We build handling tools for packing cells. A food customer wants a soft pneumatic finger gripper for fragile, uneven items such as fruit and filled tubs, picked out of crates by a small robot.

1. Volume: 100 grippers a year.
2. Work: 75 to 100 mm across, dry. Carry 0.6 kg held up between the fingers, lifted at up to 0.5 g; carry 0.5 kg by the fingertips, moved gently.
3. A fitter may reset the gripper for another work size with hand keys.
4. With the air vented, the tips must be able to stand at least 15 mm clear of 100 mm work on every side.
5. Crates: the tips must hang 240 to 310 mm below the wrist face. Vented, the whole gripper must fit inside a 220 mm circle.
6. Mass: no more than 1.3 kg.
7. Wrist: ISO 9409-1-50-4-M6, with four M6 threads on a 50 mm circle, a 31.5 mm centring recess and a 6 mm dowel hole. After removal and refitting, the fingers must return to the same angle within 2°.
8. Air: one 6 x 4 mm tube beside the wrist, -80 to +120 kPa. Valves and pressure relief are in the customer's control unit.
9. Knocks: 200 N at the root of any finger, from below, from outside or sideways, without permanent damage.
10. Whatever touches the work must be food grade. Indoor use, 5 to 35 °C.
11. A worn finger must be changeable on the robot, without undoing an air line.
12. Cost: €700 a unit, with tooling spread over three years.

We have CNC mills, lathes, sheet-metal work and printers in house. Suppliers cover plastics and rubber moulding, casting, extrusion, plating and anodising, and standard machine and air components.

**Design reasoning**

**How many fingers, and how hard they press**

I start with the grip. Lifting 0.6 kg at 0.5 g takes 0.6 x 9.81 x 1.5 = 8.8 N of friction. Dry silicone has a friction coefficient of about 0.8. Three fingers on an upright wall would each have to press with 8.8 / 3 / 0.8 = 3.7 N; five need 2.2 N.

My estimate for a bellows finger of useful size is 3.8 N at the tip at 100 kPa, less 0.1 N for each millimetre it has travelled, because the rubber is its own return spring. Three fingers could travel only 1 mm before running short. Five have 16 mm. Six holders of the width I need would collide near the axis. I take five, 72° apart.

The falling force also means that the fingers must meet the work early. Pinching 0.5 kg takes 0.5 x 9.81 / 5 / 0.8 = 1.2 N a finger. So each finger sits on a module that slides 15 mm along its arm. Vented, the tips stand on a circle of 145 mm at the outer setting and 115 mm at the inner. A 75 mm item then costs 20 mm of travel, leaving 1.8 N; from the outer setting it would cost 35 mm and leave 0.3 N. About the finger's effective bending point, 63 mm above the tip, the inner setting gives 0.11 N m against 0.08 needed for the pinch. The 0.6 kg load needs more force, so it must be held higher: 35 mm above the tips the faces stand only 77 mm apart at the inner setting, and meet the work almost at once.

**Clear of the work, yet inside 220 mm**

Straight fingers would need their roots 65 mm from the axis to clear 100 mm work by 15 mm. With the holders and air fittings outside them, the gripper would be about 239 mm across. Instead, the grip faces start 44 mm from the axis and sweep outward on a 148 mm radius, which puts the tips at 72.7 mm. The price is that the flared face pushes the work downward as it grips, so this hand holds by friction and does not wrap underneath.

The air fittings decide the outer diameter. A straight fitting 20 mm long followed by an 18 mm tube bend would reach 116 mm from the axis. A short extension and a miniature elbow stay within 99 mm.

**The finger as motor, hinge and spring**

Five ribs at 14 mm pitch share one passage along a 4.5 mm grip wall. Pressure lengthens the ribbed back while the thick wall keeps its length, so the finger curls inward; vacuum opens it. Rib walls are 3 and 2.6 mm near the root, where the grip is borne, and 1.8 mm in the other three, so that the tip hooks first.

I choose food-grade silicone of 65 Shore A, pressed in a steel mould round a loose ribbed core. Five hundred identical fingers a year can carry that one mould. Gluing two halves would put a seam across every pressurised rib. The one-piece finger has to stretch off its core: the mouth is about 57 mm round and the largest core fin about 83, a stretch of nearly half. That sets the size of the mouth.

**Holding rubber without glue**

The finger's neck passes up through a window in an acetal shell, and a tapered collar springs into a groove behind it. An aluminium cover sends a spigot down the mouth. The gap between spigot and window is 2.0 mm and the neck wall 2.5 mm, so the seal is squeezed by 20% whatever the screw torque. The spigot also locks the collar and keeps the mouth open under vacuum. At 120 kPa the air pushes on about 390 mm² with 47 N, shared by two M3 screws in brass inserts.

The cover has a lug that screws to an L bracket. Hanging the shell directly under the plate would bury the cover screws. The bracket leaves 22 mm above the shell, and at the outer setting a hex key passes the arm's end to both screws. Shell and finger then pull off downward. The shell is notched to its top at the air port, so the fittings stay sealed in the cover.

Two M4 screws clamp each bracket through slots in a 10 mm star plate. They alone would let it swivel in the slots, so a 12 mm guide on the bracket runs in a groove under the arm. At the inner setting neighbouring brackets clear each other by almost 3 mm.

**Reaching into the crate**

Bolted straight to the wrist, plate and modules would reach only 147 mm. A flanged tube would add the length, but it would have to be welded or turned from solid, while clamp feet for a plain rod can be bought. I use a 10 mm rod with 116 mm free between plate and flange, held at each end by a bought SHF10 clamp support and an M6 screw.

The 200 N knock sizes the rod. At the mouth of the upper support the lever is 165 mm, so the moment is 33 N m. The section there is 9.96 mm outside with a 6 mm thread bore, section modulus 84 mm³: 392 MPa in bending, and about 420 with the twist. Stainless 420, bought quenched and tempered to 600 MPa yield, holds that. 6061 would yield, and so would an 8 mm rod of the same steel, at 656 MPa even if solid.

A sideways knock also twists the rod with 200 N x 73.5 mm = 14.7 N m. I estimate 9 N m for the clamp alone, so each end has an 8 mm square that should bear about 9 more. One corner is rounder, so it fits one way only. The play either way is about 0.52° at each end and 0.24° at the bracket guide, 1.3° in all.

**Making and feeding it**

At 100 sets a year, the bracket, cover, shell and plate are milled and the flange and rod turned. Casting dies for five hundred brackets or covers would add tooling and still leave threads and fits to machine. Supports, fittings and screws are bought.

Five fingers, a link and the supply need eight ports. Two push-in crosses give exactly eight, weigh 7 g each and hang on their tubes; a manifold would be one more milled piece. There are no cables.

**Putting it together**

Each module is built and leak-tested on the bench. Dowel, upper support and rod go onto the flange, which is bolted to the wrist while a straight driver still reaches its screws. The hand is assembled aside, pushed onto the lower square, and held by one screw from between the fingers and one clamp. The tubes go in last.

**Check against the brief**

- Volume, 100 a year: not shown. One mould suits 500 fingers, but the mill hours for 1,600 pieces have to be worked out.
- 0.6 kg at 0.5 g: to be tested. With the flare counted I estimate a needed friction of 0.65 against 0.8. 0.5 kg at the tips needs 0.6 to 0.7, also to be tested. Wet or oily work has less margin.
- Work size and resetting: 15 mm of adjustment provided, with a 3 mm hex key; grip at 75 and 100 mm to be tested.
- Clearance: met at the outer setting, 22.7 mm a side at the tips against 15. The faces close in higher up, so 100 mm work can reach only about 46 mm up between the vented fingers. For 100 mm work the modules may be slid in by no more than 7 mm.
- Reach: met, 275 mm vented and about 281 with the finger straightest, within 240 to 310.
- Circle: met, about 198 mm of the 220, vented at the outer setting.
- Mass: met by estimate, 1.05 to 1.12 kg against 1.3.
- Wrist and angle: met. Four M6 screws on 50 mm, a 31.48 mm pilot and a 6 mm dowel fit the wrist. Removal opens only the lower square and the dowelled wrist joint; the square can shift the fingers by about 1.0° from one end of its play to the other, of the 2° allowed.
- Air: one 6 x 4 mm tube, met. The vacuum stroke, about 33 mm by estimate, is to be tested, and so are the 1.8 mm rib walls at 120 kPa. The control unit must trap the air on a stop, or the work drops; the customer has still to confirm that it does.
- Knock: the rod's section holds; shells, covers, brackets, supports, clamps, squares and screws are to be tested. The steel beside the thread relief in each square is only 0.95 mm, and its stress must be worked out before release.
- Food contact: not shown until the black silicone, as cured, has a food-contact declaration.
- Temperature, 5 to 35 °C: met. The polyurethane tube, the least tolerant of heat, takes about 60 °C.
- Finger change: met, two screws and no air line undone. A module set further in must first be slid to the outer setting.
- Cost: not costed. Quotes for bought parts, fingers and their mould, spread over 300 grippers, and our machining hours have to be added up against €700. One finger mould, five identical modules, no casting dies and bought supports and fittings serve it.

design.py (build123d, millimetres) builds the pieces and their assembly, and ends with product, the parts list, where each made piece names the folder of its shop programs. Its other words: bodies: what moves as one, the first standing still; joins: how the copies of a body hold; joints: a tree, each at 0 in the pose drawn; holds_by: the pair that keeps a setting, or hand, or load; stops: copies that meet at the end of a range; order: each copy with the way it comes from, and how far; show: about six seconds of the product at work; stands: false if it is held, hung or bolted down; mounted: what a wall, door or bench holds; tube: a soft hose that may be pinched shut; flexes: a piece that bends as the hinge; hosted: borne by the machine named in part_of; slings: cloth or cord fast to two bodies; part_of: the larger machine; in_place: wound, tied or threaded where it sits; yearly: how many are made in a year; spec: the ratings, loads, sizes and flows of such a product; drives: what moves each axis; tools: tool points with their payload.

FILE: design.py
"""Five-finger soft pneumatic gripper: silicone bellows fingers on a slotted star plate, hung from a robot flange by a rod."""
import functools
import math

from build123d import *


# Layout
FINGERS = 5
ARM_ANGLES = [90 + 360 / FINGERS * k for k in range(FINGERS)]  # rear, rear left, front left, front right, rear right
PLATE_Z = 136.2  # underside of the star plate above the floor
GRIP_R = 44  # axis to the grip face at the root, and to the face between bracket and shell
MODULE_W = 31
MODULE_H = 49  # star plate to the finger's root
SPACING_TRAVEL = 15
OPEN, SHUT = -38, 34
PAYLOAD_KG = 0.6  # held deep, between the grip faces; 0.5 pinched at the tips
EDGE = 0.4  # broken edges
LEAD = 0.3  # lead-in on the rod's squares and the brackets' guides
KEY_PLAY = 0.04  # the rod's squares in their sockets, and each bracket's guide in its groove

# Screws: head diameter, head height, key, pitch, clearance hole
SCREWS = {3: (5.5, 3, 2.5, 0.5, 3.4), 4: (7, 4, 3, 0.7, 4.5), 5: (8.5, 5, 4, 0.8, 5.5), 6: (10, 6, 5, 1, 6.6)}
PITCH = {d: row[3] for d, row in SCREWS.items()}
CLEAR = {d: row[4] for d, row in SCREWS.items()}
SUNK_HEAD_D = 13.44  # ISO 10642 M6
WASHER_D, WASHER_BORE, WASHER_T = 9, 4.3, 0.8  # ISO 7089 M4
SPACER_D, SPACER_BORE, SPACER_H = 8, 5.3, 5
INSERT_D, INSERT_L = 4, 6  # brass heat-set insert M3

# Bellows finger
FINGER_W = 24
GRIP_WALL = 4.5  # the wall that doesn't stretch
SWEEP_R = 148  # the grip face sweeps outward on this radius
SWEEP_AXIS = Axis((SWEEP_R, 0, 0), (0, -1, 0))
RIBS = 5
RIB_PITCH = 14
PITCH_R = 124  # lengths along the finger are measured on this radius, through the ribs' flanks
FINGER_L = 78.5
TIP_W = 18
TAPER_FROM = 65
LIP_ROUND = 1
RIB_H, RIB_T, RIB_FOOT = 31, 9.6, 6  # heights count from the grip face
RIB_CORNER, RIB_FOOT_CORNER, RIB_ROOT = 7.5, 6, 1.8
VALLEY_W, VALLEY_H, VALLEY_CORNER = 23, 20, 11  # a round arch, which the air can't bulge
NOSE = [(63, 23, 29.5, 9), (66, 22.6, 28, 9.5), (68.5, 21.6, 23, 9.5), (71, 20.2, 19, 9), (73.4, 18.8, 15.5, 8), (75.6, 17.4, 10.8, 6), (77.3, 16.4, 4, 2)]  # along, width, height, corner
VALLEY_WALL = 2
RIB_WALLS = [3, 2.6, 1.8, 1.8, 1.8]  # stiff at the root, which bears the grip; thin toward the tip, which hooks inward
ROOM_CORNER = 1  # along the passage's floor, so that the mould's core has no edge to tear on
NOSE_ROOM = [(63, 18, 26.3, 6.8), (65, 17.6, 24.3, 6.8), (67, 17, 20.3, 6.8), (69.4, 15.8, 16.8, 6.3), (71.7, 14.6, 13.6, 5.5), (73.6, 13.4, 9.5, 3.7)]
NECK_X0, NECK_X1, NECK_W = 4, 28, 18  # the mouth stretches by less than half to pass the core's fins
NECK_R_FLAT, NECK_R_BACK = 5, 8.5  # flat toward the grip face and round behind, so it fits one way only
NECK_H, NECK_WALL, MOUTH_DROP = 4.5, 2.5, 6
COLLAR_LAP, COLLAR_T, COLLAR_LAND = 1.2, 2.8, 0.6  # a barb: it tapers to less than the shell's window, and springs out behind it
SQUEEZE = 0.5  # the air seal: the spigot presses the neck's wall against the window by 20%, 12 to 28% with tolerances, however the screws sit

# Root shell
SHELL_D, SHELL_H = 33, 27
SHELL_CORNER, SHELL_BLEND = 3.5, 2
SHELL_BEVEL = 1.2
EAR_D, EAR_H, EAR_CORNER, EAR_ROOT = 5.5, 8.3, 1.5, 1.6
POCKET_X1, POCKET_W, POCKET_R = 31, 27, 3.5  # open toward the bracket, so that the cover carries its lug in full
FLOOR_Z = 16  # the cover stops here, on the floor and its two inserts
SEAT_LAP, SEAT_H = COLLAR_LAP + SQUEEZE + 0.3, 3  # the collar's groove, with room for the rubber that the spigot displaces
WINDOW_LEAD = 0.8
PORT_Z = 21
PORT_CLEAR_D = 9  # open to the top, so that shell and finger drop off past the air fittings
COVER_SCREWS = [(19, -10.6), (19, 10.6)]  # one on each side of the seal, where a driver passes the arm's end
COVER_SCREW_L, INSERT_HOLE = 14, INSERT_L + 1

# Root cover
FIT = 0.1  # a side, cover in shell and tongue between ears
COVER_H = SHELL_H - FLOOR_Z
SPIGOT_L = FLOOR_Z  # it seals the mouth, keeps it open under vacuum, and locks the collar in its groove
SPIGOT_LEAD, SPIGOT_TAPER = 0.8, 30
AIR_X, AIR_D = (NECK_X0 + NECK_X1) / 2, 6
AIR_DEPTH = SPIGOT_L + PORT_Z - FLOOR_Z + 2.5
PORT_D, PORT_THREAD = 5, 6.5  # M5 air port
COVER_RECESS_W, COVER_RECESS = 6, 3.2  # for the screws' heads, open to the sides
LUG_T, LUG_W, LUG_H = 4, 29, 11.7
LUG_SCREW_Y, LUG_SCREW_DROP, LUG_SCREW_L = 8.5, 15.3, 8
LUG_HOLES = [(y, MODULE_H - LUG_SCREW_DROP - FLOOR_Z) for y in (-LUG_SCREW_Y, LUG_SCREW_Y)]

# Bracket
LEG_T = 6
HEAD_D, HEAD_H = 19, 10
HEAD_BEVEL, HEAD_ROUND = 4, 3
BRACKET_CHAMFER = 0.8
TONGUE_W, TONGUE_H, TONGUE_CHAMFER = 23, 8.5, 1.5
MOUNT_PITCH = 10
MOUNT_X, MOUNT_SCREW_L = 2.5, 18
GUIDE_X, GUIDE_L, GUIDE_H, GUIDE_R = 6, 12, 2, 1.2  # a key on the top, which keeps the module radial while its screws are slack
SIDE_DROP, SIDE_THREAD = 4.7, 5
SENSOR_X, SENSOR_DROP, SENSOR_D, SENSOR_DEPTH = -3, 31, 2.5, 5  # a spare blind hole in each edge of the leg

# Star plate
PLATE_T = 10
ARM_R, ARM_W, ARM_END_R, HOLLOW_R = 63, 29, 12, 10
SLOT_W = 4.2
SLOT_R1 = GRIP_R + MOUNT_X
SLOT_R0 = SLOT_R1 - SPACING_TRAVEL
GROOVE_W, GROOVE_DEPTH = 3, GUIDE_H + 0.2  # under each arm, for the bracket's guide
GROOVE_R1 = GRIP_R + GUIDE_X + GUIDE_L / 2 - 1  # centres of its round ends, which the guide doesn't reach
GROOVE_R0 = GRIP_R + GUIDE_X - GUIDE_L / 2 + 1 - SPACING_TRAVEL
PLATE_SPOT_D, PLATE_SPOT = 17.5, 0.5
SINK_D = 14  # for the rod screws' heads
PLATE_SUPPORT_ANGLE = 193

# Rod
ROD_D, ROD_FREE = 10, 116
ROD_SEAT = 5  # depth of the square sockets in plate and flange
ROD_L = ROD_FREE + 2 * ROD_SEAT
ROD_END_D, ROD_END_L = 9.96, 16  # slip fit in the supports' bores
SQUARE_AF, SQUARE_L = 8, ROD_SEAT + 0.5  # each end's square centres the rod and clocks the hand to the wrist's dowel; it bears 9 N m beside its clamp's 9
SQUARE_R, SQUARE_KEY_R = 1.8, 3  # one corner is rounder, so it fits one way only
ROD_SCREW_L, ROD_THREAD = 20, 18
ROD_RELIEF_D, ROD_RELIEF = 6.1, 3 * PITCH[6]  # clears the thread's run-out under the ISO 10642 head; at both ends, so the rod fits either way up

# Flanged shaft support SHF10, bought
SUPPORT_H, SUPPORT_FOOT_T, SUPPORT_W, SUPPORT_NOSE = 10, 5, 20, 14
SUPPORT_L, SUPPORT_HOLES = 43, 32
SUPPORT_EAR_W, SUPPORT_EAR_R, SUPPORT_WAIST, SUPPORT_WAIST_R, SUPPORT_NOSE_R = 9, 5, 5.6, 1, 1.5
SLIT_W, CLAMP_X, CLAMP_SCREW_L = 1.5, 10, 18
PLATE_SCREW_L, FLANGE_SCREW_L, SUPPORT_THREAD = 18, 12, 8.3

# Robot flange, ISO 9409-1-50-4-M6
FLANGE_D = 63
FLANGE_T = 12
PILOT_D, PILOT_H = 31.48, 3  # 31.5 h7
BOLT_CIRCLE, BOLT_ANGLE, SPARE_ANGLE = 50, 56, 24
BOLT_CBORE_D, BOLT_CBORE, BOLT_L = 10.5, 7, 12
DOWEL_D, DOWEL_L, DOWEL_DEPTH = 6, 12, 7
DOWEL_HOLE, DOWEL_DRILL = 5.98, 5.8  # a press fit
DOWEL_ANGLE = BOLT_ANGLE + 45
FLANGE_SUPPORT_ANGLE = 35

# Air fittings, M5 and 6 x 4 tube
TUBE_D, TUBE_BORE = 6, 4
STUD_L, ORIFICE = 4.5, 2.5
GASKET_D, GASKET_T = 7.8, 0.7
FITTING_AF, EXTENSION_L = 7, 8
ELBOW_BODY, ELBOW_REACH, ELBOW_TOP = 6.6, 10, 12.5
ELBOW_NUT_D, ELBOW_NUT_L, ELBOW_GRIP = 7.2, 8, 7
TUBE_BITE = 0.25  # how far barbs and collets press into the tube's wall
ELBOW_SWIVELS = [24, 85, 8, 27, -29]  # each elbow is turned toward its tube
CROSS_D, CROSS_REACH, CROSS_GRIP = 12, 20, 13
CROSS_COLLAR_D, CROSS_COLLAR_T, CROSS_COLLAR_GAP = 11.5, 1.6, 1.4
LEFT_CROSS = Location((-29, -17, 22), (-2, -17, -10))
RIGHT_CROSS = Location((53, -13, 23), (19, 27, 9))
SUPPLY_END = (50, 10, 135)  # where the robot's air line takes over

UP, DOWN = (Align.CENTER, Align.CENTER, Align.MIN), (Align.CENTER, Align.CENTER, Align.MAX)


def polar(radius, degrees):
    return radius * math.cos(math.radians(degrees)), radius * math.sin(math.radians(degrees))


def rounded(corners):
    """A face from corners (x, y, radius)."""
    with BuildSketch() as sketch:
        Polygon(*[corner[:2] for corner in corners], align=None)
        for x, y, radius in corners:
            if radius:
                fillet(sketch.vertices().sort_by_distance((x, y, 0))[0], radius)
    return sketch.sketch


def drilled(d, depth):
    """The room of a blind hole below z = 0, with the drill's point."""
    with BuildPart() as hole:
        with BuildSketch(Plane.XZ):
            Polygon((0, 0), (0, -depth - 0.3 * d), (d / 2, -depth), (d / 2, 0), align=None)
        revolve(axis=Axis.Z)
    return hole.part


def tapped(d, thread):
    """The room of a blind tapped hole below z = 0: the thread, and its core hole two pitches deeper."""
    with BuildPart() as hole:
        add(drilled(d - PITCH[d], thread + 2 * PITCH[d]))
        Cylinder(d / 2, thread, align=DOWN)
    return hole.part


def neck_outline(grow=0):
    """Corners of the finger's neck, grown all round for collar and groove, or shrunk for mouth and spigot."""
    x0, x1, y = NECK_X0 - grow, NECK_X1 + grow, NECK_W / 2 + grow
    return [(x0, -y, NECK_R_FLAT + grow), (x1, -y, NECK_R_BACK + grow), (x1, y, NECK_R_BACK + grow), (x0, y, NECK_R_FLAT + grow)]


def spigot_outline(grow=0):
    return neck_outline(SQUEEZE - NECK_WALL + grow)


def square_outline(grow=0):
    """Corners of the square on each end of the rod, or grown for its socket."""
    half, r = SQUARE_AF / 2 + grow, SQUARE_R + grow
    return [(half, half, SQUARE_KEY_R + grow), (-half, half, r), (-half, -half, r), (half, -half, r)]


def guide_outline():
    x0, x1, y = GUIDE_X - GUIDE_L / 2, GUIDE_X + GUIDE_L / 2, (GROOVE_W - KEY_PLAY) / 2
    return [(x0, -y, GUIDE_R), (x1, -y, GUIDE_R), (x1, y, GUIDE_R), (x0, y, GUIDE_R)]


def pocket_outline():
    """Corners of the shell's pocket; the two rear ones lie outside the shell."""
    x0, y = -POCKET_R - 1, POCKET_W / 2
    return [(x0, -y, POCKET_R), (POCKET_X1, -y, POCKET_R), (POCKET_X1, y, POCKET_R), (x0, y, POCKET_R)]


def cover_outline():
    x1, y, r = POCKET_X1 - FIT, POCKET_W / 2 - FIT, POCKET_R - FIT
    return [(0, -y, 0), (x1, -y, r), (x1, y, r), (0, y, 0)]


def station(along):
    """The plane across the finger at that length: x across, y from the grip face toward the back."""
    turn = along / PITCH_R
    return Plane((SWEEP_R * (1 - math.cos(turn)), 0, -SWEEP_R * math.sin(turn)), x_dir=(0, 1, 0), z_dir=(math.sin(turn), 0, -math.cos(turn)))


def arch(width, foot, height, corner, foot_corner=0):
    """A section of the finger."""
    y = width / 2
    return rounded([(-y, foot, foot_corner), (y, foot, foot_corner), (y, height, corner), (-y, height, corner)])


@functools.cache
def rib(wall):
    """One round rib; with a wall, its chamber."""
    with BuildPart() as body:
        extrude(arch(FINGER_W - 2 * wall, RIB_FOOT + wall, RIB_H - wall, RIB_CORNER - wall, RIB_FOOT_CORNER - wall), RIB_T / 2 - wall, both=True)
        fillet(body.edges().filter_by(Plane.XY), RIB_T / 2 - wall - 0.2)
    return body.part


def bellows(wall, rib_walls, foot, foot_corner, nose):
    """Five ribs on a spine that ends in the nose; with walls, the air inside them."""
    ribs = [rib(rib_wall) for rib_wall in rib_walls]
    with BuildPart() as body:
        spine = station(wall) * arch(VALLEY_W - 2 * wall, foot, VALLEY_H - wall, VALLEY_CORNER - wall, foot_corner)
        revolve(spine, SWEEP_AXIS, math.degrees((RIBS * RIB_PITCH + 1 - wall) / PITCH_R))
        add([station((k + 0.5) * RIB_PITCH) * ribs[k] for k in range(RIBS)])
        fillet(body.edges(Select.NEW), RIB_ROOT)
        last = station(nose[0][0])
        split(bisect_by=last, keep=Keep.BOTTOM)
        with Locations(last):
            add(ribs[-1].split(Plane.XY))
        loft([station(along) * arch(width, foot, height, corner, foot_corner) for along, width, height, corner in nose])
    return body.part


@functools.cache
def finger_skin():
    """The finger as one solid, with its root at z = 0 and the grip face at x = 0."""
    with BuildPart() as skin:
        with BuildSketch():
            Rectangle(GRIP_WALL, FINGER_W, align=(Align.MIN, Align.CENTER))
        revolve(axis=SWEEP_AXIS, revolution_arc=math.degrees(FINGER_L / PITCH_R))
        start, end = station(TAPER_FROM), station(FINGER_L)
        chord = end.origin - start.origin
        with BuildSketch(Plane(start.origin, x_dir=chord, z_dir=chord.cross(Vector(0, 1, 0)))):
            Polygon((0, FINGER_W / 2), (2 * chord.length, TIP_W - FINGER_W / 2), (2 * chord.length, FINGER_W), (0, FINGER_W), align=None)
            mirror(about=Plane.XZ)
        extrude(amount=2 * GRIP_WALL, both=True, mode=Mode.SUBTRACT)
        fillet(skin.faces().sort_by(Axis(end.origin, end.z_dir))[-1].edges().filter_by(Axis.Y), LIP_ROUND)
        add(bellows(0, [0] * RIBS, 1, 0, NOSE))
        extrude(Plane.XY.offset(-MOUTH_DROP) * rounded(neck_outline()), MOUTH_DROP + NECK_H)
        extrude(Plane.XY.offset(NECK_H) * rounded(neck_outline(COLLAR_LAP)), COLLAR_LAND)
        loft([Plane.XY.offset(NECK_H + z) * rounded(neck_outline(lap)) for z, lap in ((COLLAR_LAND, COLLAR_LAP), (COLLAR_T, -FIT))], ruled=True)
    return skin.part


@functools.cache
def finger_room():
    """The air inside the finger: five chambers on one passage, and the mouth"""
    with BuildPart() as room:
        add(bellows(VALLEY_WALL, RIB_WALLS, GRIP_WALL, ROOM_CORNER, NOSE_ROOM))
        extrude(Plane.XY.offset(-MOUTH_DROP) * rounded(neck_outline(-NECK_WALL)), MOUTH_DROP + NECK_H + COLLAR_T + 1)
    return room.part


def make_bellows_finger():
    with BuildPart() as finger:
        add(finger_skin())
        add(finger_room(), mode=Mode.SUBTRACT)
    return finger.part


def shell_outline():
    """Corners of the shell's foot, with both ears."""
    y, gap = MODULE_W / 2, TONGUE_W / 2 + FIT
    half = [(0, gap, EAR_ROOT), (-EAR_D, gap, 0), (-EAR_D, y - EAR_CORNER, 0), (EAR_CORNER - EAR_D, y, 0), (SHELL_D - SHELL_CORNER, y, SHELL_BLEND), (SHELL_D, y - SHELL_CORNER, SHELL_BLEND)]
    return [(x, -y, r) for x, y, r in half] + half[::-1]


def make_root_shell():
    with BuildPart() as shell:
        extrude(rounded(shell_outline()), SHELL_H)
        with Locations((0, 0, EAR_H)):
            Box(EAR_D, MODULE_W, SHELL_H, align=(Align.MAX, Align.CENTER, Align.MIN), mode=Mode.SUBTRACT)
        foot = shell.faces().sort_by(Axis.Z)[0].edges()
        chamfer([e for e in foot if e.center().X > 0.1 or abs(e.center().Y) > MODULE_W / 2 - EAR_CORNER or e.center().X < 0.1 - EAR_D], SHELL_BEVEL)
        extrude(Plane.XY.offset(FLOOR_Z) * rounded(pocket_outline()), COVER_H, mode=Mode.SUBTRACT)
        extrude(rounded(spigot_outline(FIT)), FLOOR_Z, mode=Mode.SUBTRACT)
        chamfer(shell.faces().filter_by(Plane.XY).sort_by_distance((AIR_X, 0, FLOOR_Z))[0].inner_wires()[0].edges(), EDGE)
        extrude(Plane.XY.offset(NECK_H) * rounded(neck_outline(SEAT_LAP)), SEAT_H, mode=Mode.SUBTRACT)
        extrude(rounded(neck_outline()), NECK_H, mode=Mode.SUBTRACT)
        chamfer(shell.faces().sort_by(Axis.Z)[-1].edges(), EDGE)
        chamfer(shell.faces().sort_by(Axis.Z)[0].inner_wires()[0].edges(), WINDOW_LEAD)
        with Locations(*[(x, y, FLOOR_Z) for x, y in COVER_SCREWS]):
            Cylinder(INSERT_D / 2, INSERT_HOLE, align=DOWN, mode=Mode.SUBTRACT)
        with BuildSketch(Plane.YZ.offset(SHELL_D)):
            with Locations((0, SHELL_H)):
                SlotCenterToCenter(2 * (SHELL_H - PORT_Z), PORT_CLEAR_D, rotation=90)
        extrude(amount=POCKET_X1 - SHELL_D, mode=Mode.SUBTRACT)
    return shell.part


def make_root_cover():
    """z = 0 is the face that lies on the shell's floor."""
    with BuildPart() as cover:
        extrude(rounded(cover_outline()), COVER_H)
        chamfer(cover.faces().sort_by(Axis.Z)[0].edges(), EDGE)
        extrude(rounded(spigot_outline()), -SPIGOT_L)
        end = cover.faces().sort_by(Axis.Z)[0]
        chamfer(end.edges(), SPIGOT_LEAD, angle=90 - SPIGOT_TAPER, reference=end)
        with Locations((0, 0, COVER_H + FIT)):
            Box(LUG_T, LUG_W, LUG_H - FIT, align=(Align.MIN, Align.CENTER, Align.MIN))
        with BuildSketch(Plane.XY.offset(COVER_H)):
            add(rounded(cover_outline()))
            Rectangle(LUG_T, LUG_W, align=(Align.MIN, Align.CENTER), mode=Mode.INTERSECT)
        extrude(amount=FIT)
        with Locations(*[(x, y, COVER_H) for x, y in COVER_SCREWS]):
            Hole(CLEAR[3] / 2)
        with BuildSketch(Plane.XY.offset(COVER_H)):
            for x, y in COVER_SCREWS:
                SlotCenterPoint((x, math.copysign(MODULE_W / 2, y)), (x, y), COVER_RECESS_W)
        extrude(amount=-COVER_RECESS, mode=Mode.SUBTRACT)
        with Locations(Plane.YZ.offset(LUG_T)), Locations(*LUG_HOLES):
            Hole(CLEAR[3] / 2, LUG_T)
        with Locations(Location((AIR_X, 0, -SPIGOT_L), (180, 0, 0))):
            add(drilled(AIR_D, AIR_DEPTH), mode=Mode.SUBTRACT)
        with Locations(Plane.YZ.offset(POCKET_X1 - FIT)), Locations((0, PORT_Z - FLOOR_Z)):
            Cylinder(PORT_D / 2, PORT_THREAD, align=DOWN, mode=Mode.SUBTRACT)
            add(drilled(PORT_D - PITCH[PORT_D], POCKET_X1 - FIT - AIR_X), mode=Mode.SUBTRACT)
    return cover.part


def tongue_outline():
    y, c = TONGUE_W / 2, TONGUE_CHAMFER
    return [(-LEG_T, -y, 0), (-c, -y, 0), (0, c - y, 0), (0, y - c, 0), (-c, y, 0), (-LEG_T, y, 0)]


def bracket_outline():
    """Corners (x, z, radius) of the bracket seen from its side; the last five run from the leg's end round the head."""
    front = HEAD_D - LEG_T
    return [(-LEG_T, 0, HEAD_ROUND), (-LEG_T, -MODULE_H, 0), (0, -MODULE_H, 0), (0, -HEAD_H, 0), (front - HEAD_BEVEL, -HEAD_H, 0), (front, HEAD_BEVEL - HEAD_H, 0), (front, 0, 0)]


def make_bracket():
    """z = 0 lies on the star plate, x = 0 is the face that takes the shell."""
    with BuildPart() as bracket:
        extrude(Plane.XZ * rounded(bracket_outline()), MODULE_W / 2, both=True)
        chamfer([e for e in bracket.edges().filter_by(Plane.XZ) if e.center().X > -0.1 and e.center().Z < -0.1], BRACKET_CHAMFER)
        with BuildSketch():
            with Locations(*[(-LEG_T, y) for y in (-MODULE_W / 2, MODULE_W / 2)]):
                RegularPolygon(BRACKET_CHAMFER, 4)
        extrude(amount=-MODULE_H, mode=Mode.SUBTRACT)
        with BuildSketch(Plane.XY.offset(-MODULE_H)):
            Rectangle(2 * HEAD_D, MODULE_W)
            add(rounded(tongue_outline()), mode=Mode.SUBTRACT)
        extrude(amount=TONGUE_H, mode=Mode.SUBTRACT)
        extrude(rounded(guide_outline()), GUIDE_H)
        chamfer(bracket.faces().sort_by(Axis.Z)[-1].edges(), LEAD)
        with Locations((MOUNT_X, 0)), GridLocations(0, MOUNT_PITCH, 1, 2):
            Hole(4 / 2, HEAD_H)
        for side in (-1, 1):
            flank = Plane((0, side * MODULE_W / 2, 0), x_dir=(1, 0, 0), z_dir=(0, side, 0))
            with Locations(flank), Locations((MOUNT_X, side * SIDE_DROP)), GridLocations(MOUNT_PITCH, 0, 2, 1):
                add(tapped(4, SIDE_THREAD), mode=Mode.SUBTRACT)
            with Locations(flank), Locations((SENSOR_X, side * SENSOR_DROP)):
                add(drilled(SENSOR_D, SENSOR_DEPTH), mode=Mode.SUBTRACT)
        with Locations(Plane.YZ), Locations((0, -LUG_SCREW_DROP)), GridLocations(2 * LUG_SCREW_Y, 0, 2, 1):
            Cylinder(3 / 2, LEG_T, align=DOWN, mode=Mode.SUBTRACT)
    return bracket.part


def star_outline():
    corners = []
    for angle in ARM_ANGLES:
        (cos, sin), half = polar(1, angle), 180 / FINGERS
        corners += [(ARM_R * cos - y * sin, ARM_R * sin + y * cos, ARM_END_R) for y in (-ARM_W / 2, ARM_W / 2)]
        corners.append((*polar(ARM_W / 2 / math.sin(math.radians(half)), angle + half), HOLLOW_R))
    return corners


def support_holes(angle):
    return [polar(SUPPORT_HOLES / 2, angle + side) for side in (-90, 90)]


def make_star_plate():
    with BuildPart() as plate:
        extrude(rounded(star_outline()), PLATE_T)
        with BuildSketch():
            with PolarLocations((SLOT_R0 + SLOT_R1) / 2, FINGERS, ARM_ANGLES[0]), GridLocations(0, MOUNT_PITCH, 1, 2):
                SlotCenterToCenter(SPACING_TRAVEL, SLOT_W)
        extrude(amount=PLATE_T, mode=Mode.SUBTRACT)
        extrude(Plane.XY.offset(PLATE_T) * rounded(square_outline(KEY_PLAY / 2)), -ROD_SEAT, mode=Mode.SUBTRACT)
        chamfer(plate.edges().filter_by(Plane.XY).group_by(Axis.Z)[-1], EDGE)
        chamfer(plate.faces().sort_by(Axis.Z)[0].outer_wire().edges(), EDGE)
        with BuildSketch():
            with PolarLocations((GROOVE_R0 + GROOVE_R1) / 2, FINGERS, ARM_ANGLES[0]):
                SlotCenterToCenter(GROOVE_R1 - GROOVE_R0, GROOVE_W)
        extrude(amount=GROOVE_DEPTH, mode=Mode.SUBTRACT)
        Cylinder(PLATE_SPOT_D / 2, PLATE_SPOT, align=UP, mode=Mode.SUBTRACT)
        with Locations(Location((0, 0, PLATE_SPOT), (180, 0, 0))):
            CounterSinkHole(CLEAR[6] / 2, SINK_D / 2, counter_sink_angle=90)
        with Locations(*support_holes(PLATE_SUPPORT_ANGLE)):
            Hole(5 / 2)
    return plate.part


def make_rod():
    with BuildPart() as rod:
        extrude(rounded(square_outline()), ROD_L)
        chamfer(rod.edges().filter_by(Plane.XY), LEAD)
        with Locations((0, 0, ROD_L / 2)):
            Cylinder(ROD_END_D / 2, ROD_L - 2 * SQUARE_L)
            Cylinder(ROD_D / 2, ROD_L - 2 * ROD_END_L)
        with Locations(Rot(180, 0, 0), Pos(0, 0, ROD_L)):
            add(tapped(6, ROD_THREAD), mode=Mode.SUBTRACT)
            add(drilled(ROD_RELIEF_D, ROD_RELIEF), mode=Mode.SUBTRACT)
    return rod.part


def support_boss():
    y = SUPPORT_W / 2
    return [(-y, -y, y - 0.5), (SUPPORT_NOSE, -y, SUPPORT_NOSE_R), (SUPPORT_NOSE, y, SUPPORT_NOSE_R), (-y, y, y - 0.5)]


def support_foot():
    """Corners of the lozenge foot, which runs into the clamp's nose."""
    y, end, ear = SUPPORT_W / 2, SUPPORT_L / 2, SUPPORT_EAR_W / 2
    half = [(SUPPORT_NOSE, y, SUPPORT_NOSE_R), (SUPPORT_WAIST, y, SUPPORT_WAIST_R), (ear, end, SUPPORT_EAR_R), (-ear, end, SUPPORT_EAR_R), (-y, ear, y)]
    return half + [(x, -y, r) for x, y, r in half[::-1]]


def make_rod_support():
    """The bought SHF10: a slit clamp for the rod on a two-bolt foot; z = 0 is the foot's face."""
    with BuildPart() as support:
        extrude(rounded(support_foot()), SUPPORT_FOOT_T)
        extrude(rounded(support_boss()), SUPPORT_H)
        Hole(ROD_D / 2)
        chamfer(support.faces().sort_by(Axis.Z)[-1].edges() + support.faces().sort_by(Axis.Z)[0].inner_wires()[0].edges(), EDGE)
        Box(SUPPORT_NOSE, SLIT_W, SUPPORT_H, align=(Align.MIN, Align.CENTER, Align.MIN), mode=Mode.SUBTRACT)
        with GridLocations(0, SUPPORT_HOLES, 1, 2):
            Hole(CLEAR[5] / 2)
        with Locations(Plane.XZ), Locations((CLAMP_X, SUPPORT_H / 2)):
            Cylinder(CLEAR[4] / 2, SUPPORT_W / 2, align=UP, mode=Mode.SUBTRACT)
            Cylinder(4 / 2, SUPPORT_W / 2, align=DOWN, mode=Mode.SUBTRACT)
    return support.part


def bolt_holes():
    return [polar(BOLT_CIRCLE / 2, BOLT_ANGLE + 90 * k) for k in range(4)]


def spare_holes():
    return [polar(BOLT_CIRCLE / 2, SPARE_ANGLE + 180 * k) for k in range(2)]


def make_flange():
    """z = 0 is the underside; the top and its pilot meet an ISO 9409-1-50-4-M6 wrist."""
    with BuildPart() as flange:
        Cylinder(FLANGE_D / 2, FLANGE_T, align=UP)
        chamfer(flange.edges().filter_by(GeomType.CIRCLE), EDGE)
        Cylinder(PILOT_D / 2, FLANGE_T + PILOT_H, align=UP)
        extrude(rounded(square_outline(KEY_PLAY / 2)), ROD_SEAT, mode=Mode.SUBTRACT)
        chamfer(flange.faces().sort_by(Axis.Z)[-1].edges() + flange.faces().sort_by(Axis.Z)[0].inner_wires()[0].edges(), EDGE)
        with Locations((0, 0, FLANGE_T + PILOT_H)):
            CounterSinkHole(CLEAR[6] / 2, SINK_D / 2, counter_sink_angle=90)
        with Locations(*[Location((x, y, 0), (180, 0, 0)) for x, y in bolt_holes() + spare_holes()]):
            CounterBoreHole(CLEAR[6] / 2, BOLT_CBORE_D / 2, BOLT_CBORE)
        with Locations(*[Location((x, y, 0), (180, 0, 0)) for x, y in support_holes(FLANGE_SUPPORT_ANGLE)]):
            add(tapped(5, SUPPORT_THREAD), mode=Mode.SUBTRACT)
        with Locations((*polar(BOLT_CIRCLE / 2, DOWEL_ANGLE), FLANGE_T)):
            Hole(DOWEL_HOLE / 2, DOWEL_DEPTH)
            add(drilled(DOWEL_DRILL, DOWEL_DEPTH + 1), mode=Mode.SUBTRACT)
    return flange.part


def make_cap_screw(d, length):
    head, high, key, pitch, _ = SCREWS[d]
    with BuildPart() as screw:
        Cylinder(head / 2, high, align=UP)
        chamfer(screw.faces().sort_by(Axis.Z)[-1].edges(), 0.08 * d)
        Cylinder(d / 2, length, align=DOWN)
        chamfer(screw.faces().sort_by(Axis.Z)[0].edges(), 0.6 * pitch)
        with BuildSketch(Plane.XY.offset(high)):
            RegularPolygon(key / 2, 6, major_radius=False)
        extrude(amount=-0.55 * high, mode=Mode.SUBTRACT)
    return screw.part


def make_rod_screw():
    with BuildPart() as screw:
        Cylinder(6 / 2, ROD_SCREW_L, align=DOWN)
        chamfer(screw.faces().sort_by(Axis.Z)[0].edges(), 0.6)
        Cone(6 / 2, SUNK_HEAD_D / 2, (SUNK_HEAD_D - 6) / 2, align=DOWN)
        with BuildSketch():
            RegularPolygon(4 / 2, 6, major_radius=False)
        extrude(amount=-2.6, mode=Mode.SUBTRACT)
    return screw.part


def make_ring(d, bore, thick):
    with BuildPart() as ring:
        Cylinder(d / 2, thick, align=UP)
        Hole(bore / 2)
    return ring.part


def make_insert():
    with BuildPart() as insert:
        Cylinder(INSERT_D / 2, INSERT_L, align=DOWN)
        Hole(3 / 2)
    return insert.part


def make_dowel():
    with BuildPart() as dowel:
        Cylinder(DOWEL_D / 2, DOWEL_L, align=UP)
        chamfer(dowel.edges().filter_by(GeomType.CIRCLE), 0.6)
    return dowel.part


def make_port_extension():
    with BuildPart() as extension:
        with BuildSketch():
            RegularPolygon(FITTING_AF / 2, 6, major_radius=False)
        extrude(amount=EXTENSION_L)
        Cylinder(PORT_D / 2, STUD_L, align=DOWN)
        chamfer(extension.faces().sort_by(Axis.Z)[0].edges(), EDGE)
        Hole(ORIFICE / 2)
        with Locations((0, 0, EXTENSION_L)):
            Hole(PORT_D / 2, STUD_L + 1)
    return extension.part


def make_elbow_stud():
    """The hollow bolt that the elbow's body swivels on."""
    with BuildPart() as stud:
        Cylinder(FITTING_AF / 2, ELBOW_REACH - ELBOW_BODY / 2, align=UP)
        Cylinder(PORT_D / 2, STUD_L, align=DOWN)
        chamfer(stud.faces().sort_by(Axis.Z)[0].edges(), EDGE)
        Hole(ORIFICE / 2)
    return stud.part


def make_elbow_body():
    """The tube leaves along +x; it goes over a barb, and the cap nut clamps it."""
    with BuildPart() as body:
        with Locations((0, 0, ELBOW_REACH)):
            Box(ELBOW_BODY, ELBOW_BODY, ELBOW_BODY)
        fillet(body.edges().filter_by(Axis.X), ELBOW_BODY / 3)
        Cylinder(ORIFICE / 2, ELBOW_REACH, align=UP, mode=Mode.SUBTRACT)
        with Locations(Location((0, 0, ELBOW_REACH), (0, 90, 0))):
            Cylinder(TUBE_D / 2, ELBOW_TOP, align=UP)
            with Locations((0, 0, ELBOW_TOP)):
                Cylinder(ELBOW_NUT_D / 2, ELBOW_NUT_L, align=DOWN)
                Cylinder(TUBE_D / 2 - TUBE_BITE / 2, ELBOW_GRIP, align=DOWN, mode=Mode.SUBTRACT)
                Cylinder(TUBE_BORE / 2, ELBOW_GRIP, align=DOWN)
                Cone(TUBE_BORE / 2 + TUBE_BITE, TUBE_BORE / 2 - TUBE_BITE, ELBOW_GRIP / 2, align=DOWN)
            with Locations((0, 0, -ORIFICE / 2)):
                Cylinder(ORIFICE / 2, ELBOW_TOP + ORIFICE, align=UP, mode=Mode.SUBTRACT)
    return body.part


def make_cross():
    """Four push-in ports in the XY plane, each with its release collar."""
    body_end = CROSS_REACH - CROSS_COLLAR_T - CROSS_COLLAR_GAP
    with BuildPart() as cross:
        with PolarLocations(0, 4), Locations(Rot(0, 90, 0)):
            Cylinder(CROSS_D / 2 - 1, body_end, align=UP)
            with Locations((0, 0, body_end)):
                Cylinder(CROSS_D / 2, body_end - CROSS_D / 2 - 0.5, align=DOWN)
                Cylinder(TUBE_D / 2 + 1, CROSS_COLLAR_GAP, align=UP)
            with Locations((0, 0, CROSS_REACH)):
                Cylinder(CROSS_COLLAR_D / 2, CROSS_COLLAR_T, align=DOWN)
                Cylinder(TUBE_D / 2, CROSS_COLLAR_T, align=DOWN, mode=Mode.SUBTRACT)
                Cylinder(TUBE_D / 2 - TUBE_BITE, CROSS_GRIP, align=DOWN, mode=Mode.SUBTRACT)
        with Locations(Rot(0, 90, 0), Rot(90, 0, 0)):
            Cylinder(TUBE_BORE / 2, 2 * CROSS_REACH, mode=Mode.SUBTRACT)
    return cross.part


# Places, from the middle of the star plate's underside
MODULES = [Rot(0, 0, angle) * Pos(GRIP_R, 0, 0) for angle in ARM_ANGLES]
ROOTS = [module * Pos(0, 0, -MODULE_H) for module in MODULES]
PORTS = [root * Pos(POCKET_X1 - FIT, 0, PORT_Z) * Rot(0, 90, 0) for root in ROOTS]
ELBOWS = [port * Pos(0, 0, 2 * GASKET_T + EXTENSION_L) * Rot(0, 0, 180 - swivel) for port, swivel in zip(PORTS, ELBOW_SWIVELS)]
FLANGE_Z = PLATE_T + ROD_FREE
SUPPORTS = [Pos(0, 0, PLATE_T) * Rot(0, 0, PLATE_SUPPORT_ANGLE), Pos(0, 0, FLANGE_Z) * Rot(0, 0, FLANGE_SUPPORT_ANGLE) * Rot(180, 0, 0)]


def elbow_port(k):
    """A tube's socket: its mouth, the way out of it, and its depth."""
    place = Plane(ELBOWS[k])
    return place.from_local_coords((ELBOW_TOP, 0, ELBOW_REACH)), place.x_dir, ELBOW_GRIP


def cross_port(cross, degrees):
    place = Plane(cross * Rot(0, 0, degrees))
    return place.from_local_coords((CROSS_REACH, 0, 0)), place.x_dir, CROSS_GRIP


# No bend is tighter than three diameters. Each tube: first socket, lead out of it, the point that its bow leans to, lead into the second socket, second socket
TUBES = {
    "Rear tube": (cross_port(LEFT_CROSS, 90), 25, (-24, 77, 31), 22, elbow_port(0)),
    "Rear left tube": (cross_port(LEFT_CROSS, 180), 29, (-93, -21, -4), 19, elbow_port(1)),
    "Front left tube": (cross_port(LEFT_CROSS, 270), 20, (-19, -59, 3), 26, elbow_port(2)),
    "Front right tube": (cross_port(RIGHT_CROSS, 270), 44, (56, -47, -1), 19, elbow_port(3)),
    "Rear right tube": (cross_port(RIGHT_CROSS, 0), 14, (80, 8, 2), 21, elbow_port(4)),
    "Link tube": (cross_port(LEFT_CROSS, 0), 24, (19, -20, 27), 13, cross_port(RIGHT_CROSS, 180)),
    "Supply tube": (cross_port(RIGHT_CROSS, 90), 28, (47, 22, 74), 43, (Vector(SUPPLY_END), Vector(0, 0, -1), CROSS_GRIP)),
}


def tube_path(name):
    (start, out, deep), lead, bow, tail, (end, back, far) = TUBES[name]
    with BuildLine() as path:
        Line(start - out * deep, start)
        Bezier(start, start + out * lead, bow, end + back * tail, end)
        Line(end, end - back * far)
    return path.wire()


def make_tube(name):
    path = tube_path(name)
    with BuildPart() as tube:
        with BuildSketch(Plane(path @ 0, z_dir=path % 0)):
            Circle(TUBE_D / 2)
            Circle(TUBE_BORE / 2, mode=Mode.SUBTRACT)
        sweep(path=path)
    return tube.part

if __name__ == "__main__":
    finger, shell, cover, bracket, support = make_bellows_finger(), make_root_shell(), make_root_cover(), make_bracket(), make_rod_support()
    extension, elbow_stud, elbow_body, cross = make_port_extension(), make_elbow_stud(), make_elbow_body(), make_cross()
    gasket, washer, spacer = make_ring(GASKET_D, PORT_D, GASKET_T), make_ring(WASHER_D, WASHER_BORE, WASHER_T), make_ring(SPACER_D, SPACER_BORE, SPACER_H)
    cover_screw, lug_screw, mount_screw = make_cap_screw(3, COVER_SCREW_L), make_cap_screw(3, LUG_SCREW_L), make_cap_screw(4, MOUNT_SCREW_L)
    clamp_screw, plate_screw, flange_screw = make_cap_screw(4, CLAMP_SCREW_L), make_cap_screw(5, PLATE_SCREW_L), make_cap_screw(5, FLANGE_SCREW_L)
    bolt, rod_screw, insert = make_cap_screw(6, BOLT_L), make_rod_screw(), make_insert()
    home, over, sides = Pos(0, 0, PLATE_Z), Rot(180, 0, 0), (-1, 1)
    assembly = Compound(children=[
        home * Pos(0, 0, FLANGE_Z) * make_flange(),  # Flange-1
        home * Pos(*polar(BOLT_CIRCLE / 2, DOWEL_ANGLE), FLANGE_Z + FLANGE_T - DOWEL_DEPTH) * make_dowel(),  # Dowel-1
        *[home * Pos(x, y, FLANGE_Z + BOLT_CBORE) * over * bolt for x, y in bolt_holes()],  # Wrist screw
        home * Pos(0, 0, PLATE_T - ROD_SEAT) * make_rod(),  # Rod-1
        home * Pos(0, 0, PLATE_SPOT + (SINK_D - SUNK_HEAD_D) / 2) * over * rod_screw,  # Rod screw-1
        home * Pos(0, 0, FLANGE_Z + FLANGE_T + PILOT_H - (SINK_D - SUNK_HEAD_D) / 2) * rod_screw,  # Rod screw-2
        *[home * place * support for place in SUPPORTS],  # Rod support
        *[home * place * Pos(CLAMP_X, -SUPPORT_W / 2, SUPPORT_H / 2) * Rot(90, 0, 0) * clamp_screw for place in SUPPORTS],  # Clamp screw
        *[home * SUPPORTS[0] * Pos(x, y, SUPPORT_FOOT_T) * spacer for x, y in support_holes(0)],  # Spacer
        *[home * SUPPORTS[0] * Pos(x, y, SUPPORT_FOOT_T + SPACER_H) * plate_screw for x, y in support_holes(0)],  # Plate screw
        *[home * SUPPORTS[1] * Pos(x, y, SUPPORT_FOOT_T) * flange_screw for x, y in support_holes(0)],  # Flange screw
        home * make_star_plate(),  # Star plate-1
        *[home * module * bracket for module in MODULES],  # Bracket
        *[home * module * Pos(MOUNT_X, side * MOUNT_PITCH / 2, PLATE_T) * washer for module in MODULES for side in sides],  # Washer
        *[home * module * Pos(MOUNT_X, side * MOUNT_PITCH / 2, PLATE_T + WASHER_T) * mount_screw for module in MODULES for side in sides],  # Module screw
        *[home * root * shell for root in ROOTS],  # Root shell
        *[home * root * Pos(x, y, FLOOR_Z) * insert for root in ROOTS for x, y in COVER_SCREWS],  # Insert
        *[home * root * finger for root in ROOTS],  # Bellows finger
        *[home * root * Pos(0, 0, FLOOR_Z) * cover for root in ROOTS],  # Root cover
        *[home * root * Pos(x, y, SHELL_H - COVER_RECESS) * cover_screw for root in ROOTS for x, y in COVER_SCREWS],  # Cover screw
        *[home * module * Pos(LUG_T, side * LUG_SCREW_Y, -LUG_SCREW_DROP) * Rot(0, 90, 0) * lug_screw for module in MODULES for side in sides],  # Lug screw
        *[home * port * gasket for port in PORTS],  # Extension gasket
        *[home * port * Pos(0, 0, GASKET_T) * extension for port in PORTS],  # Port extension
        *[home * place * Pos(0, 0, -GASKET_T) * gasket for place in ELBOWS],  # Elbow gasket
        *[home * place * elbow_stud for place in ELBOWS],  # Elbow stud
        *[home * place * elbow_body for place in ELBOWS],  # Elbow body
        *[home * place * cross for place in (LEFT_CROSS, RIGHT_CROSS)],  # Cross
        home * make_tube("Rear tube"),  # Rear tube-1
        home * make_tube("Rear left tube"),  # Rear left tube-1
        home * make_tube("Front left tube"),  # Front left tube-1
        home * make_tube("Front right tube"),  # Front right tube-1
        home * make_tube("Rear right tube"),  # Rear right tube-1
        home * make_tube("Link tube"),  # Link tube-1
        home * make_tube("Supply tube"),  # Supply tube-1
    ])

ALUMINIUM, STAINLESS = "aluminium 6061-T6", "stainless steel"
EXTENSION = "miniature extension fitting M5 male to M5 female, 8 long, with gasket, vacuum to 10 bar"
ELBOW = "miniature hose elbow M5 with gasket and cap nut, 6 x 4 tube, swivelling, vacuum to 10 bar"
NUMBERS = range(1, FINGERS + 1)
TUBE_CROSSES = dict(zip(TUBES, [["Cross-1"]] * 3 + [["Cross-2"]] * 2 + [["Cross-1", "Cross-2"], ["Cross-2"]]))
ABOVE, BELOW = [0, 0, 1], [0, 0, -1]


def at(place, *point):
    return list((Pos(0, 0, PLATE_Z) * place * Pos(*point)).position)


def way(place, *direction):
    return list((place * Pos(*direction)).position - place.position)


def port_thread(male, start, end):
    return {"male": male, "d": PORT_D, "pitch": PITCH[PORT_D], "from": [0, 0, start], "to": [0, 0, end]}


def pair(name, n):
    return [f"{name}-{2 * n - 1}", f"{name}-{2 * n}"]


def module_copies(n):
    singles = ["Bracket", "Root shell", "Root cover", "Extension gasket", "Port extension", "Elbow gasket", "Elbow stud", "Elbow body"]
    return [f"{name}-{n}" for name in singles] + [copy for name in ("Washer", "Module screw", "Insert", "Cover screw", "Lug screw") for copy in pair(name, n)]


def module_steps(n):
    """A finger module is built and leak-tested aside, then screwed under its arm. To change a finger, only the two cover screws come out."""
    outside, inside = way(MODULES[n - 1], 1, 0, 0), way(MODULES[n - 1], -1, 0, 0)
    return [
        {"group": f"module {n}", "steps": [
            {"put": [f"Root shell-{n}"]},
            {"put": pair("Insert", n), "from": ABOVE, "travel": 20},
            {"put": [f"Bellows finger-{n}"], "from": BELOW, "travel": 20},  # pushed straight in, until the collar springs into its groove
            {"put": [f"Root cover-{n}"], "from": ABOVE, "travel": 30},  # with food-grade PFPE grease, the spigot goes in and out with about 40 N
            {"put": pair("Cover screw", n), "from": ABOVE, "travel": 25},
            {"put": [f"Bracket-{n}"], "from": inside, "travel": 25},
            {"put": pair("Lug screw", n), "from": outside, "travel": 40},
            {"put": [f"Port extension-{n}", f"Extension gasket-{n}"], "from": outside, "travel": 15},
            {"put": [f"Elbow stud-{n}", f"Elbow body-{n}", f"Elbow gasket-{n}"], "from": outside, "travel": 15},
        ]},
        {"put": [f"@module {n}"], "from": BELOW, "travel": 30},
        {"put": pair("Washer", n), "from": ABOVE, "travel": 10},
        {"put": pair("Module screw", n), "from": ABOVE, "travel": 25},
    ]


def each(joint, value):
    return {f"{joint} {n}": value for n in NUMBERS}


product = {
    "name": "Five-finger soft pneumatic gripper",
    "yearly": 100,
    "pieces": {
        "Bellows finger": {"folder": "bellows_finger", "material": "silicone", "finish": "black rubber"},
        "Root shell": {"folder": "root_shell", "material": "acetal (POM)", "finish": "black plastic"},
        "Root cover": {"folder": "root_cover", "material": ALUMINIUM, "finish": "black anodised"},
        "Bracket": {"folder": "bracket", "material": ALUMINIUM, "finish": "aluminium"},
        "Star plate": {"folder": "star_plate", "material": ALUMINIUM, "finish": "aluminium"},
        "Rod": {"folder": "rod", "material": "stainless steel 420", "finish": STAINLESS},
        "Flange": {"folder": "flange", "material": ALUMINIUM, "finish": "aluminium"},
        "Rod support": {"bought": "flanged shaft support SHF10, slit clamp, bore 10, two holes 5.5 at 32", "material": "aluminium", "finish": "aluminium", "grams": 13,
                        "threads": [{"male": False, "d": 4, "pitch": PITCH[4], "from": [CLAMP_X, SLIT_W / 2, SUPPORT_H / 2], "to": [CLAMP_X, SUPPORT_W / 2, SUPPORT_H / 2]}]},
        "Insert": {"bought": f"INSERT M3x{INSERT_L}", "finish": "brass"},
        # Cover screws are tightened to 0.5 N m, rod screws to 4, the others as usual for A2-70.
        "Dowel": {"bought": f"ISO2338 {DOWEL_D}x{DOWEL_L}", "finish": STAINLESS},
        "Wrist screw": {"bought": f"ISO4762 M6x{BOLT_L}", "finish": STAINLESS, "hosted": True},
        "Rod screw": {"bought": f"ISO10642 M6x{ROD_SCREW_L}", "finish": STAINLESS},
        "Clamp screw": {"bought": f"ISO4762 M4x{CLAMP_SCREW_L}", "finish": STAINLESS},
        "Plate screw": {"bought": f"ISO4762 M5x{PLATE_SCREW_L}", "finish": STAINLESS},
        "Flange screw": {"bought": f"ISO4762 M5x{FLANGE_SCREW_L}", "finish": STAINLESS},
        "Spacer": {"bought": "round spacer M5 x 5, plain, outside 8", "material": "stainless steel 304", "finish": STAINLESS, "grams": 1.1},
        "Module screw": {"bought": f"ISO4762 M4x{MOUNT_SCREW_L}", "finish": STAINLESS},
        "Washer": {"bought": "ISO7089 M4", "finish": STAINLESS},
        "Cover screw": {"bought": f"ISO4762 M3x{COVER_SCREW_L}", "finish": STAINLESS},
        "Lug screw": {"bought": f"ISO4762 M3x{LUG_SCREW_L}", "finish": STAINLESS},
        "Extension gasket": {"bought": EXTENSION, "material": "PA6", "finish": "white plastic", "grams": 0.03},
        "Port extension": {"bought": EXTENSION, "material": "brass", "finish": "nickel", "grams": 2.4,
                           "threads": [port_thread(True, 0, -STUD_L), port_thread(False, EXTENSION_L, EXTENSION_L - STUD_L - 1)]},
        "Elbow gasket": {"bought": ELBOW, "material": "PA6", "finish": "white plastic", "grams": 0.03},
        "Elbow stud": {"bought": ELBOW, "material": "brass", "finish": "nickel", "grams": 2.4, "threads": [port_thread(True, 0, -STUD_L)]},
        "Elbow body": {"bought": ELBOW, "material": "brass", "finish": "nickel", "grams": 4},
        "Cross": {"bought": "push-in union cross, 6 mm tube, vacuum to 10 bar", "material": "pbt", "finish": "#cfcbc0 plastic", "grams": 7},
        **{name: {"bought": f"polyurethane air tube 6 x 4, clear, {tube_path(name).length:.0f} long", "material": "TPU", "finish": "clear", "tube": TUBE_D} for name in TUBES},
    },
    "bodies": {"frame": [], **{f"module {n}": module_copies(n) for n in NUMBERS}, **{f"finger {n}": [f"Bellows finger-{n}"] for n in NUMBERS}},
    "joins": [
        ["Dowel-1", "Flange-1", "press"], ["Rod support-1", "Rod-1", "clamp"], ["Rod support-2", "Rod-1", "clamp"],
        *[[insert, f"Root shell-{n}", "press"] for n in NUMBERS for insert in pair("Insert", n)],  # pressed in hot, flush with the floor
        *[[f"{name}-1", cross, "press"] for name, crosses in TUBE_CROSSES.items() for cross in crosses],
        *[[f"{name}-1", f"Elbow body-{n}", "press"] for n, name in zip(NUMBERS, TUBES)],
    ],
    "joints": [
        # Set by hand: the bracket's guide runs in the arm's groove, and the two module screws clamp it in the slots
        *[{"name": f"spacing {n}", "type": "slide", "on": "frame", "moves": f"module {n}", "at": at(module, MOUNT_X, 0, 0), "axis": way(module, 1, 0, 0),
           "range": [-SPACING_TRAVEL, 0], "holds_by": [f"Bracket-{n}", "Star plate-1"]} for n, module in zip(NUMBERS, MODULES)],
        *[{"name": f"curl {n}", "type": "hinge", "on": f"module {n}", "moves": f"finger {n}", "at": at(root * station(1.5 * RIB_PITCH).location, 0, GRIP_WALL / 2, 0),
           "axis": way(root, 0, 1, 0), "range": [OPEN, SHUT], "flexes": f"Bellows finger-{n}"} for n, root in zip(NUMBERS, ROOTS)],
    ],
    "stops": [{"joint": f"spacing {n}", "at": end, "between": [f"Module screw-{2 * n}", "Star plate-1"]} for n in NUMBERS for end in (-SPACING_TRAVEL, 0)],
    # Held at rest, the tip presses with 3.8 N at 100 kPa and 4.6 N at the limit of 120, 63 mm below the hinge: 0.24 and 0.29 N m.
    # The wall is the return spring, and takes back 0.1 N for each mm of travel: 2 N are left at half stroke, none at 39 mm.
    # Rated and peak are what is left 8 mm into the stroke. A full stroke takes 0.3 L of air and 0.2 s.
    "drives": [{"joint": f"curl {n}", "by": [f"Root cover-{n}", f"Bellows finger-{n}"], "rated": 0.19, "peak": 0.24, "speed": 360} for n in NUMBERS],
    # The spacing is set so that the fingers meet the work early. At 100 kPa, 0.6 kg held 35 above the tips (65 to 110 across) needs a friction
    # of 0.45, or 0.65 with 0.5 g on top; 0.5 kg pinched at the tips (65 to 130 across) needs 0.6 to 0.7, and is moved gently. Dry silicone has 0.8 or more.
    # One hand holds the payload by friction between its five fingers; a fifth of it hangs at each tip
    "tools": [{"on": f"Bellows finger-{n}", "at": at(root * station(FINGER_L).location, 0, 0, 0), "payload_kg": PAYLOAD_KG / FINGERS} for n, root in zip(NUMBERS, ROOTS)],
    # Supply: one air line from the separate control unit, -80 to +120 kPa; the gripper has no wires, boards or sensors.
    # Supply tube > Cross-2 > front right and rear right tubes, and the link tube > Cross-1 > front left, rear left and rear tubes.
    # Each branch > elbow > extension > cover > spigot > the finger's passage and five chambers.
    # The valves are the control unit's: it has to read grip and open from line pressure, trap the air on a stop, and relieve it above 120 kPa.
    "slings": [[f"{name}-1", "frame", f"module {n}"] for n, name in zip(NUMBERS, TUBES)],
    # Flange and rod go on the wrist first, while a straight driver reaches the wrist screws. The hand is built aside, and goes on and off by one screw and one clamp.
    "order": [
        {"put": ["Flange-1"]},
        {"put": ["Dowel-1"], "from": ABOVE, "travel": 15},
        {"put": ["Rod support-2"], "from": BELOW, "travel": 20},
        {"put": ["Rod-1"], "from": BELOW, "travel": 20},
        {"put": ["Rod screw-2"], "from": ABOVE, "travel": 25},
        {"put": ["Clamp screw-2"], "from": way(SUPPORTS[1], 0, -1, 0), "travel": 40},
        {"put": pair("Flange screw", 1), "from": BELOW, "travel": 25},
        {"put": pair("Wrist screw", 1) + pair("Wrist screw", 2), "from": BELOW, "travel": 40},
        {"group": "hand", "steps": [
            {"put": ["Star plate-1"]},
            {"put": ["Rod support-1"], "from": ABOVE, "travel": 20},  # a rod's end in the socket centres it while its screws are tightened
            {"put": pair("Spacer", 1), "from": ABOVE, "travel": 15},
            {"put": pair("Plate screw", 1), "from": ABOVE, "travel": 25},
            *[step for n in NUMBERS for step in module_steps(n)],
        ]},
        {"put": ["@hand"], "from": BELOW, "travel": 30},
        {"put": ["Rod screw-1"], "from": BELOW, "travel": 25},
        {"put": ["Clamp screw-1"], "from": way(SUPPORTS[0], 0, -1, 0), "travel": 40},
        {"put": ["Cross-1", "Cross-2"], "from": ABOVE, "travel": 40},
        *[{"put": [f"{name}-1"], "in_place": "threaded"} for name in TUBES],
    ],
    "show": [
        {"move": each("curl", OPEN), "seconds": 0.9},
        {"move": each("curl", SHUT), "seconds": 1.1},
        {"move": each("curl", 0), "seconds": 0.6},
        {"move": each("spacing", -SPACING_TRAVEL), "seconds": 0.9},
        {"move": each("curl", OPEN), "seconds": 0.7},
        {"move": each("curl", SHUT), "seconds": 1.1},
        {"move": {**each("curl", 0), **each("spacing", 0)}, "seconds": 1},
    ],
    "spec": {
        "grams": 1050,
        "loads": [{"in": "Bellows finger-1", "bar": 1.2},  # the pressure limit, and a knock on a holder from below, from outside and sideways
                  *[{"on": "Root shell-1", "newtons": 200, "way": push, "at": at(ROOTS[0], SHELL_D - SHELL_CORNER, 0, 0)} for push in (ABOVE, way(ROOTS[0], -1, 0, 0), way(ROOTS[0], 0, 1, 0))]],
        "mates": [["Flange-1", f"PCD {BOLT_CIRCLE}"]],
        "flows": [{"of": "air", "bar": 1.2, "in": at(Pos(SUPPLY_END), 0, 0, CROSS_GRIP - 2), "out": at(root * station(NOSE_ROOM[0][0]).location, 0, VALLEY_H, 0), "bore": 2.4} for root in ROOTS],
    },
    "stands": False,
    "mounted": ["Flange-1"],
    "part_of": "robot arm with its air control unit",
}
